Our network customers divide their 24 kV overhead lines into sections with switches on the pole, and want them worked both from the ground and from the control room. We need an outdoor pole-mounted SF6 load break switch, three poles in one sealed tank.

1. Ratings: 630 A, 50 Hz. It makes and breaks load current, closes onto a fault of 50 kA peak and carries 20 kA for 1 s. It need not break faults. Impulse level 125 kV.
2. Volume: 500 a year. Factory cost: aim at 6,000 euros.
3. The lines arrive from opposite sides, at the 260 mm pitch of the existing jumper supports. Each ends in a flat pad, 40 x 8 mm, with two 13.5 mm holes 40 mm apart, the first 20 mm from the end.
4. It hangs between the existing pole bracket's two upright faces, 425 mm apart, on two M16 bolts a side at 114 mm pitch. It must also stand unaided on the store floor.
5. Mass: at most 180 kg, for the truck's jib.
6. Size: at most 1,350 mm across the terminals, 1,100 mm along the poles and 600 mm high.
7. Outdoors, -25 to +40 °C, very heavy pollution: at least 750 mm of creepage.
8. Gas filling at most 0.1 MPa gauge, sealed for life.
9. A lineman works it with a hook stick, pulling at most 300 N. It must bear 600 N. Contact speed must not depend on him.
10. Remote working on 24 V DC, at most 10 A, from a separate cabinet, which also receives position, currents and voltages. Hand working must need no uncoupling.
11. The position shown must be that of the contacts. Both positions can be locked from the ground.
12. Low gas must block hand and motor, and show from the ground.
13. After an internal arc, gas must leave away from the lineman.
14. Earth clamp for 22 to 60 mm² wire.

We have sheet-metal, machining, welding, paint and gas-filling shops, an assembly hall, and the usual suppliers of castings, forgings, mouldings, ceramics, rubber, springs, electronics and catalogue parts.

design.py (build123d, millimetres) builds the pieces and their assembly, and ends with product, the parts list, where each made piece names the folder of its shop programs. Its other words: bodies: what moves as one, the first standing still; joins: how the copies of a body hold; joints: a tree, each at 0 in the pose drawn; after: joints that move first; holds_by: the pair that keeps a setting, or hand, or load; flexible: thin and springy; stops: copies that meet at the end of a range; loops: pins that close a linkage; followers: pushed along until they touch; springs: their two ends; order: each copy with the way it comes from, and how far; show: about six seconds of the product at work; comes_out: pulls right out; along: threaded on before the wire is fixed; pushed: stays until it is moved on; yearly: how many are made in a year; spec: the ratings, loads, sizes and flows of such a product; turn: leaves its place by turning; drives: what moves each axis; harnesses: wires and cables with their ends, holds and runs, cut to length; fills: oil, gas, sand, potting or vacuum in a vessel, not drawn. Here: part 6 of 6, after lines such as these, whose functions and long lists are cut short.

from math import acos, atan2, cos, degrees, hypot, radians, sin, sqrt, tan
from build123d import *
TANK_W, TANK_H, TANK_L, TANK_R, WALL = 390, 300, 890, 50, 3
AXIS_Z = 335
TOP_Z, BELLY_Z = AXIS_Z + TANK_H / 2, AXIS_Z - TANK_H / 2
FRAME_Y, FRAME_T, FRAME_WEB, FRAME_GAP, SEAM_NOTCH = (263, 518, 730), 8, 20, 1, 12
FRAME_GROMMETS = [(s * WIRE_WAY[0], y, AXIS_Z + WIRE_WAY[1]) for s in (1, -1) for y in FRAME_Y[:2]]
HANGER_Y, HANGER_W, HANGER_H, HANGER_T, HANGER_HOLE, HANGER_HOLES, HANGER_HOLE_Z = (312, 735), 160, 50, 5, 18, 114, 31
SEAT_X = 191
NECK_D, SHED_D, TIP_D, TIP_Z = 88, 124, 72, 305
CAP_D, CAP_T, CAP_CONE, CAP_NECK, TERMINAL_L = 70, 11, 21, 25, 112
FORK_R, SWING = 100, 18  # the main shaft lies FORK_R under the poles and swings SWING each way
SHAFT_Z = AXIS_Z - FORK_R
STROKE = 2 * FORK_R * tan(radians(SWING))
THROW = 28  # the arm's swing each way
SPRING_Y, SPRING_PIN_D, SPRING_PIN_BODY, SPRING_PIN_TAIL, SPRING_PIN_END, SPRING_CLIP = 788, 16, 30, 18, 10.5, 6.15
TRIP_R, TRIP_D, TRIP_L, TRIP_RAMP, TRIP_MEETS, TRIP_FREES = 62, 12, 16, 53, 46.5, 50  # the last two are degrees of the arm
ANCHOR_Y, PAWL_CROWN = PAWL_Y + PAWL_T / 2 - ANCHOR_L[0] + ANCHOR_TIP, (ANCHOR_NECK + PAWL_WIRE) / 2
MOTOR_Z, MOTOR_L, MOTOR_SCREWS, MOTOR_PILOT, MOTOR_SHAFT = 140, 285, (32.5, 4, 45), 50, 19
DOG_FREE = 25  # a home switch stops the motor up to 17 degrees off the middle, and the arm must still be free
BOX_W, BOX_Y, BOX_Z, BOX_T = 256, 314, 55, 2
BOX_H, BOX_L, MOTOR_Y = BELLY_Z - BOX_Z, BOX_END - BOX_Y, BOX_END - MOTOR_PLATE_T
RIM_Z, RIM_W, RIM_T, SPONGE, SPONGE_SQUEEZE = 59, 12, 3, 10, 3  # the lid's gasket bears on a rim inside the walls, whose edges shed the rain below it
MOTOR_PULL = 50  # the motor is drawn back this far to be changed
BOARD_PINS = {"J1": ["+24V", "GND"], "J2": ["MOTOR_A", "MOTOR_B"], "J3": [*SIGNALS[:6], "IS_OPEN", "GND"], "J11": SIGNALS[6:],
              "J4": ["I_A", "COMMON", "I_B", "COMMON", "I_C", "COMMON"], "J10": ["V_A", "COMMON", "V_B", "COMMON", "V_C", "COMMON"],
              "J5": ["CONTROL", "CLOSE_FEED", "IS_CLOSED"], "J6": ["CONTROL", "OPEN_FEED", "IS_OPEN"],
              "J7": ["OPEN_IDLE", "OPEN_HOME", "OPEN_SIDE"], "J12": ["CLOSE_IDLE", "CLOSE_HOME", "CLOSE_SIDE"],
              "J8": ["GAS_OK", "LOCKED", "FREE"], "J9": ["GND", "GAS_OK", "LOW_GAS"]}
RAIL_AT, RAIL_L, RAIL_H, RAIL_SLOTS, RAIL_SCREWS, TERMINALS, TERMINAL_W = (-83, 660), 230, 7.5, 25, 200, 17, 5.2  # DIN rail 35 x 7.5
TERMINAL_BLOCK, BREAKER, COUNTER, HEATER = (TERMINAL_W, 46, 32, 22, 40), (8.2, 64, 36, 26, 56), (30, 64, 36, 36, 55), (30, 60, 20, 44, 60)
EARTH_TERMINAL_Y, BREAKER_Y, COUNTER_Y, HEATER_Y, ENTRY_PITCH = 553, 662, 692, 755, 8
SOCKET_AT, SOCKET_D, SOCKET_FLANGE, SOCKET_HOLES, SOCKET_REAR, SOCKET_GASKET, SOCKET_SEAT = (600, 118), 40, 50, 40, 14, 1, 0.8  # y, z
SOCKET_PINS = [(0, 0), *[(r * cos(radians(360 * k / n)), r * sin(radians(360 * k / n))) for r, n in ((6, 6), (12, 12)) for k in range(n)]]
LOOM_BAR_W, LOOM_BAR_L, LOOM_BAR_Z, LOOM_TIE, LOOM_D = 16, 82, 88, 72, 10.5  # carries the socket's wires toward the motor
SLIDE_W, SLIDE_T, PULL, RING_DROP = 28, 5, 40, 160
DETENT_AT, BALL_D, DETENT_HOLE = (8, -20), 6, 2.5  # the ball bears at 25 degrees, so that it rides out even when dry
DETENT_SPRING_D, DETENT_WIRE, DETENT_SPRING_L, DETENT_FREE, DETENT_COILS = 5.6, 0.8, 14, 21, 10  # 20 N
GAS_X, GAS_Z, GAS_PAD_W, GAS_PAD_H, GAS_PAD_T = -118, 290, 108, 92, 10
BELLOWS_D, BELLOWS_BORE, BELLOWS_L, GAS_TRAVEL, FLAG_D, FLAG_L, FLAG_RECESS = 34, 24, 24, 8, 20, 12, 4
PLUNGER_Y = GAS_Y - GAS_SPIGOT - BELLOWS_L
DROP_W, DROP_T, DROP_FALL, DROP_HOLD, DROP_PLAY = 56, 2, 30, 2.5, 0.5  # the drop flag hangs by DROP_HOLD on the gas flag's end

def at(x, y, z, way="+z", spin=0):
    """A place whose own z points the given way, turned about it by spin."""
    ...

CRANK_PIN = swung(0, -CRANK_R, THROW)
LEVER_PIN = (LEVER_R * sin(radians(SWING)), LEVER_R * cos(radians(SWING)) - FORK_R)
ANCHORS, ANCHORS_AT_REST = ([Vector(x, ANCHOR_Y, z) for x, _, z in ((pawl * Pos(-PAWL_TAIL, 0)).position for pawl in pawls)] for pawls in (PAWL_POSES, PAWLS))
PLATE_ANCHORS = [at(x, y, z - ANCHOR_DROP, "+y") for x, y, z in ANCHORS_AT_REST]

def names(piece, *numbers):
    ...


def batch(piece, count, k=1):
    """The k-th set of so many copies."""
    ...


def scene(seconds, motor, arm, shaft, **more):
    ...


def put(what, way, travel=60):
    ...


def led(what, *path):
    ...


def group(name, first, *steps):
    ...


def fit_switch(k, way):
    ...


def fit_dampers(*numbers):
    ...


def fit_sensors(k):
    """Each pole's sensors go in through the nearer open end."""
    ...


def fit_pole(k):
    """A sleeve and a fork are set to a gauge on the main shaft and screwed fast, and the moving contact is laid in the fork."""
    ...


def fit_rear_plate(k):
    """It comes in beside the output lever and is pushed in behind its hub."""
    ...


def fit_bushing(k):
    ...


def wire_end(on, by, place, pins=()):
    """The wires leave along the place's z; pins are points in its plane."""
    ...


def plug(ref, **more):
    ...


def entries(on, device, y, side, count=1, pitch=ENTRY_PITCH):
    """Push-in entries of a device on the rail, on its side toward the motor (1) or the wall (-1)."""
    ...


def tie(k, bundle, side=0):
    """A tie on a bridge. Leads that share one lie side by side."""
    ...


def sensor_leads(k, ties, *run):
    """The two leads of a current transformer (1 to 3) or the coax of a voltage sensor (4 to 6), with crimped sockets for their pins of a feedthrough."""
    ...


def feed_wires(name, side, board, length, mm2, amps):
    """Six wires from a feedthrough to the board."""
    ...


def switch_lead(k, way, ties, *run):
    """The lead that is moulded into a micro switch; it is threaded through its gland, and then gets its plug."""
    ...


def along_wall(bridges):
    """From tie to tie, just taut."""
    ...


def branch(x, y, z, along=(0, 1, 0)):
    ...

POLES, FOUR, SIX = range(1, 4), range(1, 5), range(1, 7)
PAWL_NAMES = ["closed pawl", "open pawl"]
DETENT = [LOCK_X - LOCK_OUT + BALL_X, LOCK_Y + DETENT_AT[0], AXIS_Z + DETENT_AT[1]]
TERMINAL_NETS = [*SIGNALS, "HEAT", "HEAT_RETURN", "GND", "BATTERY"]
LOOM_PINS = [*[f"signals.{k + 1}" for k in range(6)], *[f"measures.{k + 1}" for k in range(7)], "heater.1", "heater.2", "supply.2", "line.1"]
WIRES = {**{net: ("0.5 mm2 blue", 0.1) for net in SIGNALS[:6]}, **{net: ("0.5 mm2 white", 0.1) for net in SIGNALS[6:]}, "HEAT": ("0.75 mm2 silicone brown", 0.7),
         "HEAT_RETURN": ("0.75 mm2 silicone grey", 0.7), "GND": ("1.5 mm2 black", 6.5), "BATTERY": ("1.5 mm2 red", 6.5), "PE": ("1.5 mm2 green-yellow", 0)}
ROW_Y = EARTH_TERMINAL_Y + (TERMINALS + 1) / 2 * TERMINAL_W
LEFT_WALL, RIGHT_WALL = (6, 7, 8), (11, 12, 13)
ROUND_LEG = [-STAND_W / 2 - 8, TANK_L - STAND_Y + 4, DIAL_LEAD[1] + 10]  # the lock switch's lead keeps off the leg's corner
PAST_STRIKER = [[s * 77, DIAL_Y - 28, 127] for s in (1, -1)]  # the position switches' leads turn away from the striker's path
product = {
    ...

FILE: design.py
    "springs": [
        # The toggle spring pulls between the centres of its hooks; its own lengths are taken over their crowns, and are 29.5 longer
        {"copy": "Toggle spring-1", "from": ["arm", [CRANK_PIN[0], SPRING_Y, AXIS_Z + CRANK_PIN[1]]], "to": ["main shaft", [LEVER_PIN[0], SPRING_Y, AXIS_Z + LEVER_PIN[1]]]},
        *[{"copy": f"Pawl spring-{k}", "from": ["tank", list(low.position - (0, 0, PAWL_CROWN))], "to": [name, list(high + (0, 0, PAWL_CROWN))]}
          for k, (name, low, high) in enumerate(zip(PAWL_NAMES, PLATE_ANCHORS, ANCHORS), 1)],
        *[{"copy": copy, "from": ["tank", [GAS_X, PLUNGER_Y + BELLOWS_L, GAS_Z]], "to": ["gas plunger", [GAS_X, PLUNGER_Y, GAS_Z]]} for copy in ("Bellows-1", "Gas spring-1")],
        {"copy": "Detent spring-1", "from": ["tank", [DETENT[0] + BALL_D / 2 + DETENT_SPRING_L, *DETENT[1:]]], "to": ["detent", [DETENT[0] + BALL_D / 2 - 0.7, *DETENT[1:]]]},
    ],
    "drives": [{"joint": "arm", "by": ["Motor case-1", "Motor shaft-1"], "rated": 100, "peak": 180, "speed": 58, "brake": False}],
    "order": [
        # The tank is welded with both ends open; the seats of shaft and bushings are then bored, and the stud spacers faced, in one set-up
        {"put": ["Shell-1"]},
        put("Frame-2", "+y", 400), put(names("Tie bridge", 2, 3, 17), "-y", 450), put(names("Tie bridge", 4, 18), "+y", 330),
        put(batch("Long rib", 2, 2), "-y", 550), put("Frame-1", "-y", 300), put(batch("Long rib", 2), "-y", 300), put(names("Tie bridge", 1, 16), "-y", 230),
        put(batch("Short rib", 2), "+y", 400), put("Frame-3", "+y", 200), put("Tie bridge-5", "-x"),
        *[step for k, way in ((1, "+x"), (2, "-x")) for step in (put(batch("Port ring", 3, k), way), put(batch("Stud spacer", 12, k), way))],
        put(batch("Feedthrough boss", 2), "-z"), put(batch("Plate boss", 5), "-z"),
        put(batch("Hanger", 2), "+z"), put(batch("Handle", 4), "+z"),
        group("socket wall", "Socket wall-1", put(batch("Latch ear", 4), "+x"), put(["Loom bar-1", *names("Tie bridge", 11, 12, 13)], "-x")),
        group("box", "Box wall-1", put(batch("Latch ear", 4, 2), "-x"), put(batch("Tie bridge", 5, 2), "+x"), put("@socket wall", "+x"), put("Motor plate-1", "+y"),
              put("Box rim-1", "-z")),
        put("@box", "-z"),
        group("near stand", "Foot bar-1", put(["Left leg-1", "Right leg-1"], "+z"), put("Earth boss-1", "-x")), put("@near stand", "-z"),
        group("far stand", "Foot bar-2", put(["Left leg-2", "Right leg-2"], "+z"), put("Tie bridge-15", "-x")), put("@far stand", "-z"),
        group("lock block", "Lock block-1", put("Bolt guide-1", "+y")), put("@lock block", "-x"),
        # Interrupters and toggle
        *[led(f"Frame grommet-{k}", (0, 20, 0), (0, 0, 70), (0, TANK_L - y, 0)) for k, (_, y, _) in enumerate(FRAME_GROMMETS, 1)],
        *[step for k in (1, 2) for step in (
            group(f"feedthrough {k}", f"Feedthrough-{k}", put(batch("Feed pin", 6, k), "-z")),
            put(f"Feedthrough seal-{k}", "-z", 160), led(f"@feedthrough {k}", (0, 0, -50), (0, RIM_W, 0), (0, 0, -110)),
            put(batch("Feed washer", 4, k), "-z", 160), put(batch("Feed screw", 4, k), "-z", 160))],
        *fit_switch(5, "-y"),
        *[step for k in POLES for step in fit_sensors(k)],
        # The main shaft is finished on the bench. Held at both ends, it is carried in over the frames' saddles, lowered through their slots and drawn into its seats
        group("main shaft", "Output lever-1", put("Main shaft-1", "-y"), put("Lever pin-1", "+y"), put("Spring sheave-2", "+y", 80), put("Eye clip-2", "+x", 25),
              put("Latch roller-1", "+y"), put("Roller clip-1", "+x", 25), *[step for k in POLES[::-1] for step in fit_pole(k)]),
        {**led("@main shaft", (0, -FRAME_T, 0), (0, 0, 48), (0, TANK_L, 0)), "turn": {"at": [0, 0, SHAFT_Z], "axis": [0, 1, 0], "angle": 15}},
        *fit_rear_plate(1), *fit_rear_plate(2), put(batch("Pillar", 4), "+y", 200),
        # The spring goes in stretched by shims between its coils; they are drawn out through the front plate's window once that is bolted on
        group("input crank", "Input crank-1", put("Input shaft-1", "+y"), put("Crank pin-1", "-y"), put("Trip pin-1", "+y"),
              put("Spring sheave-1", "-y"), put("Eye clip-1", "-x", 25), put("Toggle spring-1", "-y")),
        put("@input crank", "+y", 150),
        *[group(f"pawl {k}", f"Pawl-{k}", put(f"Pawl anchor-{k}", "-y")) for k in (1, 2)],
        group("front plate", "Front plate-1", put("Bearing boss-1", "-y"), *fit_dampers(3, 4), put("Input bush-1", "-y"), put("Nose bush-1", "+y"),
              *[put(what, "-y") for what in (batch("Pawl stop", 2), batch("Plate anchor", 2), batch("Pawl pivot", 2), "@pawl 1", "@pawl 2",
                                             batch("Pawl washer", 2), batch("Pawl bolt", 2), batch("Pawl spring", 2))]),
        put("@front plate", "+y", 150), put(batch("Pillar washer", 4), "+y", 100), put(batch("Pillar bolt", 4), "+y", 100),
        group("rocker", "Rocker-1", put("Rocker pin-1", "+y")), *[put(what, "+y", 120) for what in ("Rocker pivot-1", "@rocker", "Pivot washer-1", "Pivot bolt-1", "Yoke-1")],
        *[step for k in (4, 5, 6, 1, 2, 3) for step in fit_bushing(k)],
        # The switch is tried and its dampers are set; the sieve goes in last, and the tank is shut at once
        # Shell and ends are powder-coated while empty, with their lips masked; the closing seams are painted cold
        put("Sieve bag-1", "+y", 100), put("Sieve cage-1", "+y", 100), put(batch("Cage screw", 2), "+y", 100),
        group("relief end", "Relief end-1", put("Relief boss-1", "-y"), put("Valve boss-1", "-y"), put(batch("End bar", 2), "+y")), put("@relief end", "-y"),
        group("arm end", "Arm end-1", put("Seal boss-1", "+y"), put("Gas pad-1", "+y"), put(batch("End bar", 2, 2), "-y")), put("@arm end", "+y", 110),
        group("seal housing", "Seal housing-1", put("Quill seal-1", "-y"), put("Quill seal-2", "+y")),
        group("seal cartridge", "Quill-1", put("Shaft seal-1", "-y"), put("Shaft seal-2", "+y"), put("@seal housing", "+y")),
        *[put(what, "+y", 120) for what in ("Housing seal-1", "@seal cartridge", batch("Housing washer", 4), batch("Housing screw", 4))],
        group("gas lock", "Gas body-1", put("Bellows-1", "-y"), put("Gas spring-1", "-y"), put("Gas plunger-1", "-y", 100), *fit_switch(6, "+y"), put("Gas flag-1", "+y")),
        put("Gas seal-1", "+y"), put("@gas lock", "+y", 100), put(batch("Gas screw", 4), "+y"),
        *[put(what, "+y") for what in (batch("Flag post", 2), "Drop flag-1", batch("Flag washer", 2), batch("Flag screw", 2))],
        group("gas hood", "Gas hood-1", put("Hood grommet-1", "-z", 20)), put("@gas hood", "+y"), put(batch("Hood bolt", 4), "+y"),
        *[put(what, "-y") for what in ("Disc seal-1", "Bursting disc-1", "Disc ring-1", batch("Disc bolt", 6), batch("Cover spacer", 2), "Relief cover-1",
                                       batch("Cover screw", 2), "Fill valve-1", "Cap seal-1", "Valve cap-1")],
        # Motor drive, electrics and arm
        put(batch("Wall nut", 2), "-x", 20), put(batch("Wall nut", 2, 2), "+x", 20),
        led(["Motor case-1", "Motor shaft-1"], (0, -MOTOR_PULL, 0), (0, 0, -60), (0, -RIM_W - 3, 0), (0, 0, -140)),
        put(batch("Motor screw", 4), "+y", 100), put([*batch("Gland", 6), "Vent plug-1"], "+y", 100),
        group("clutch", "Clutch hub-1", put("Clutch plate-1", "+y"), put("Clutch nut-1", "+y")), put("@clutch", "+y", 100), led("Coupling screw-1", (0, 0, -70), (0, 150, 0)),
        group("motor crank", "Motor crank-1", put("Link pin-2", "+y"), put("Crank bearing-1", "-y")),
        group("crank shaft", "Crank shaft-1", put(batch("Dog pin", 2), "+y"), put("@motor crank", "+y"), put("Circlip-1", "+y")), put("@crank shaft", "+y", 100),
        group("link", "Link-1", put(batch("Link bearing", 2), "+y")), put("@link", "+y"), put("Link clip-2", "-x", 20),
        group("indicator", "Indicator plate-1", put("Bush collar-1", "+y"), put("Tie bridge-14", "+z", 50), put("Tie bridge-19", "-y", 150),
              put("Plate grommet-1", "-x", 20), put("Crank bush-1", "-y"),
              *[step for k in FOUR for step in fit_switch(k, "-y")], *[put(what, "-y", 150) for what in ("Seesaw pivot-1", "Seesaw-1", "Seesaw washer-1", "Seesaw screw-1")]),
        put("@indicator", "+y", 160),
        put(batch("Indicator bolt", 2), "+x"), put(batch("Indicator bolt", 2, 2), "-x"),
        group("pointer", "Pointer hub-1", put("Pointer post-1", "+y"), put("Pointer-1", "+y")), put("@pointer", "+y"), put("Quill nut-1", "+y"),
        led("Striker-1", (0, -30, 0), (0, 0, -100)), put(batch("Striker washer", 2), "+y"), put(batch("Striker screw", 2), "+y"),
        group("arm", "Arm hub-1", put("Arm-1", "+y"), put(batch("Arm eye", 2), "+y"), put("Drive lever-1", "-y"), put("Link pin-1", "-y")),
        put("@arm", "+y"), put("Arm washer-1", "+y"), put("Arm bolt-1", "+y"), put("Link clip-1", (-cos(radians(THROW)), 0, sin(radians(THROW))), 20),
        group("electrics", "Mounting plate-1", put(batch("Standoff", 6), "+z"), put(batch("Rail nut", 2), "+z"), put("Rail-1", "-z"), put(batch("Rail screw", 2), "-z"),
              *[put(what, "+y", 260) for what in ("End stop-1", "Earth terminal-1", *batch("Terminal block", TERMINALS), "End stop-2", "Breaker-1", "Counter-1", "Heater-1")],
              put("Relay board-1", "-z"), put(batch("Board screw", 6), "-z")),
        led("@electrics", (0, 0, -30), (6, 3, 0), (0, 0, -130)), put(batch("Plate screw", 5), "-z", 160),
        put("Socket gasket-1", "+x"), put("Socket-1", "+x"), put(batch("Socket screw", 4), "+x"), put(batch("Socket nut", 4), "-x", 20),
        # Manual lock, lid and earth clamp
        put("Lock bolt-1", "+y", 100), put("Lock pin-1", "-x"), put("Detent spring-1", "-x"), put("Detent ball-1", "-x"),
        group("lock slide", "Lock slide-1", put("Lock pin-2", "+x")), put("@lock slide", "-x"),
        group("lock cover", "Lock cover-1", put("Cover side-1", "-y")), put("@lock cover", "-x", 80), put(batch("Lock screw", 2), "+y", 30),
        *[step for k in FOUR for step in (put(f"Swing bolt-{k}", "+x" if k < 3 else "-x"), put(f"Latch pin-{k}", "-y", 30))],
        group("lid", "Lid-1", put(batch("Lid lug", 4), "-z"), put("Lid gasket-1", "+z")), put("@lid", "-z"), put(batch("Wing nut", 4), "-z", 30),
        put("Earth nut-1", "-x"), put("Earth bolt-1", "-x"),
    ],
    "show": [
        # The motor winds the spring and trips the pawl, the contacts snap open and the motor returns
        scene(0.4, DOG_FREE, 0, 0), scene(0.9, DOG_FREE + TRIP_FREES + 1, TRIP_FREES + 1, 0), scene(0.2, DOG_FREE + TRIP_FREES + 4, 2 * THROW, 2 * SWING),
        scene(1.2, 0, 2 * THROW, 2 * SWING),
        # Locked and freed, then closed by hand
        scene(0.7, 0, 2 * THROW, 2 * SWING, manual_lock=PULL), scene(0.7, 0, 2 * THROW, 2 * SWING, manual_lock=0),
        scene(1.4, 0, 2 * THROW - TRIP_FREES - 1, 2 * SWING), scene(0.3, 0, 0, 0),
        # Low gas blocks the crank and lets the flag fall; it is pushed back up as the tank is refilled
        scene(0.4, 0, 0, 0, gas_lock=GAS_TRAVEL), scene(0.3, 0, 0, 0, drop_flag=DROP_FALL), scene(0.6, 0, 0, 0, drop_flag=0), scene(0.4, 0, 0, 0, gas_lock=0),
    ],

    # Supplies, both from a separate cabinet through the socket wires to the terminals:
    #   24 V DC 6.5 A from its battery, by the 10 A breaker and the box loom to the relay board
    #   24 V 0.7 A for the heater, fused in the cabinet, by the box loom
    # Motor: started, braked and, after a pause, reversed by the board's two power relays and their resistors, through the motor leads
    # Closed and open switches hold an order, end it and report the position; the open signal steps the counter, by the box loom
    # Two home switches: each brings the motor back from its side. Lock and gas switches: in series with all four relay coils. Each has its own lead and gland
    # Current transformers: 0.225 V each, by their leads, the feedthrough and the current wires to the board, which clamps them and passes them to the cabinet
    # Voltage sensors: by their coax, the second feedthrough and the divider wires to the board, which sends 1.9 V a phase to the cabinet
    "harnesses": [
        sensor_leads(1, {1: 0, 2: 0, 3: -0.5}, 105, "t1", 79, "g1", 45, "t2", 114, "t3", 74),
        sensor_leads(2, {3: 0.5}, 90, "t3", 74),
        sensor_leads(3, {4: 0}, 110, "t4", 70, "g2", 100),
        sensor_leads(4, {16: 0}, 105, "t16", 79, "g3", 125),
        sensor_leads(5, {}, 150),
        sensor_leads(6, {18: 0, 17: 0}, 110, "t18", 70, "g4", 99, "t17", 120),
        feed_wires("Current wires", 0, plug("J4", out=[1, 0, 0]), 95, 0.5, 0.01),
        feed_wires("Divider wires", 1, plug("J10", out=[0, -1, 0]), 44, 0.5, 0.01),
        {"name": "Motor leads", "after": "Plate screw-5",
         "ends": {"motor": wire_end("Motor case-1", "lead", at(0, MOTOR_Y - MOTOR_L, MOTOR_Z - 25, "-y")), "board": plug("J2", keyed="coding pin at pole 1")},
         "runs": [{"via": ["motor", 80, "board"], "cover": "sleeve"}],
         "wires": [[net, f"motor.{k}", f"board.{k}", f"1.5 mm2 {colour}", 6.5] for k, (net, colour) in enumerate(zip(BOARD_PINS["J2"], ("red", "black")), 1)]},
        {"name": "Box loom", "after": "Plate screw-5",
         "ends": {"row": entries("Terminal block-9", TERMINAL_BLOCK, ROW_Y, -1, TERMINALS, TERMINAL_W),
                  "line": entries("Breaker-1", BREAKER, BREAKER_Y, -1), "load": entries("Breaker-1", BREAKER, BREAKER_Y, 1),
                  "counter": entries("Counter-1", COUNTER, COUNTER_Y, -1, 2), "heater": entries("Heater-1", HEATER, HEATER_Y, -1, 2),
                  "signals": plug("J3"), "measures": plug("J11"), "supply": plug("J1", keyed="coding pin at pole 2")},
         "holds": {"t9": tie(9, 4.7), "t10": tie(10, 9.5), "y1": branch(-104, ROW_Y, 90), "y2": branch(-110, 672, 88), "y3": branch(-72, 490, 98, (1, -1, 0))},
         "runs": [["row", 41, "y1"], {"via": ["y1", 80, "t10", 60, "y3"], "cover": "ties"}, ["y3", 55, "signals"], ["y3", 65, "measures"], ["y3", 75, "supply"],
                  {"via": ["y1", 80, "y2"], "cover": "ties"}, ["y2", 42, "line"], ["y2", 90, "load"], ["y2", 46, "counter"], ["y2", 62, "t9", 64, "heater"]],
         "wires": [*[[net, f"row.{k}", to, *WIRES[net]] for k, (net, to) in enumerate(zip(TERMINAL_NETS, LOOM_PINS), 1)],
                   ["+24V", "load.1", "supply.1", *WIRES["BATTERY"]],
                   ["IS_OPEN", "signals.7", "counter.1", *WIRES["IS_OPEN"]], ["GND", "signals.8", "counter.2", "0.5 mm2 black", 0.1]]},
        {"name": "Socket wires", "after": "Socket nut-4",
         "ends": {"socket": wire_end("Socket-1", "solder", at(BOX_W / 2 + SOCKET_SEAT - SOCKET_REAR, *SOCKET_AT, "-x"), [(-x, y) for x, y in SOCKET_PINS[:TERMINALS + 1]]),
                  "row": entries("Terminal block-9", TERMINAL_BLOCK, ROW_Y - TERMINAL_W / 2, 1, TERMINALS + 1, TERMINAL_W)},
         "holds": {"bar": {"tie": "Loom bar-1", "at": [BOX_W / 2 - BOX_T - LOOM_TIE, SOCKET_AT[0], LOOM_BAR_Z + BOX_T + LOOM_D / 2], "along": [1, 0, 0]}},
         "runs": [{"via": ["socket", 70, "bar", 145, [0, SOCKET_AT[0], LOOM_BAR_Z], "row"], "cover": "ties"}],
         "wires": [[net, f"socket.{k}", f"row.{k}", *WIRES[net]] for k, net in enumerate(["PE", *TERMINAL_NETS], 1)]},
        switch_lead(1, "+x", dict.fromkeys(RIGHT_WALL, 1), 125, PAST_STRIKER[0], "gland", 97, *along_wall(RIGHT_WALL), 145),
        switch_lead(2, "-x", dict.fromkeys(LEFT_WALL, -1), 122, PAST_STRIKER[1], "gland", 125, *along_wall(LEFT_WALL), 135),
        switch_lead(3, "-y", dict.fromkeys(RIGHT_WALL, 0), 140, "gland", 112, *along_wall(RIGHT_WALL), 149),
        switch_lead(4, "-x", {19: 0, **dict.fromkeys(RIGHT_WALL, -1)}, 52, "t19", 150, "gland", 115, *along_wall(RIGHT_WALL), 149),
        switch_lead(5, "-x", dict.fromkeys((5, 15, *LEFT_WALL), 0), 50, "t5", 95, "t15", 114, ROUND_LEG, "grommet", 83, "gland", 105,
                    *along_wall(LEFT_WALL), 115),
        switch_lead(6, "-x", {14: 0, **dict.fromkeys(LEFT_WALL, 1)}, 130, "t14", 120, "gland", 120, *along_wall(LEFT_WALL), 97),
    ],
    "fills": [{"in": "Shell-1", "of": "SF6 gas", "litres": 85}],
    "spec": {
        "size": [2 * (SEAT_X + TIP_Z + TERMINAL_L), None, TOP_Z + HANGER_H],
        "grams": 165000,
        "volts": 24000, "amps": 630, "hz": 50, "ka": 20, "bil_kv": 125, "watts_lost": 145, "cooling": "GNAN", "ip": "IP54",
        "mates": [*[[f"Terminal-{k}", "bar end 40"] for k in SIX], ["Rail-1", "DIN rail"]],
        "hot": {"Heater-1": 85},
        "work": [{"drive": "main shaft", "by": "spring", "out": out, "travel": travel} for out, travel in (("contact 1", STROKE), ("pointer", 2 * THROW))],
        "loads": [{"in": "Shell-1", "bar": 0.7}, {"joint": "arm", "newtons": 600}],
    },
}
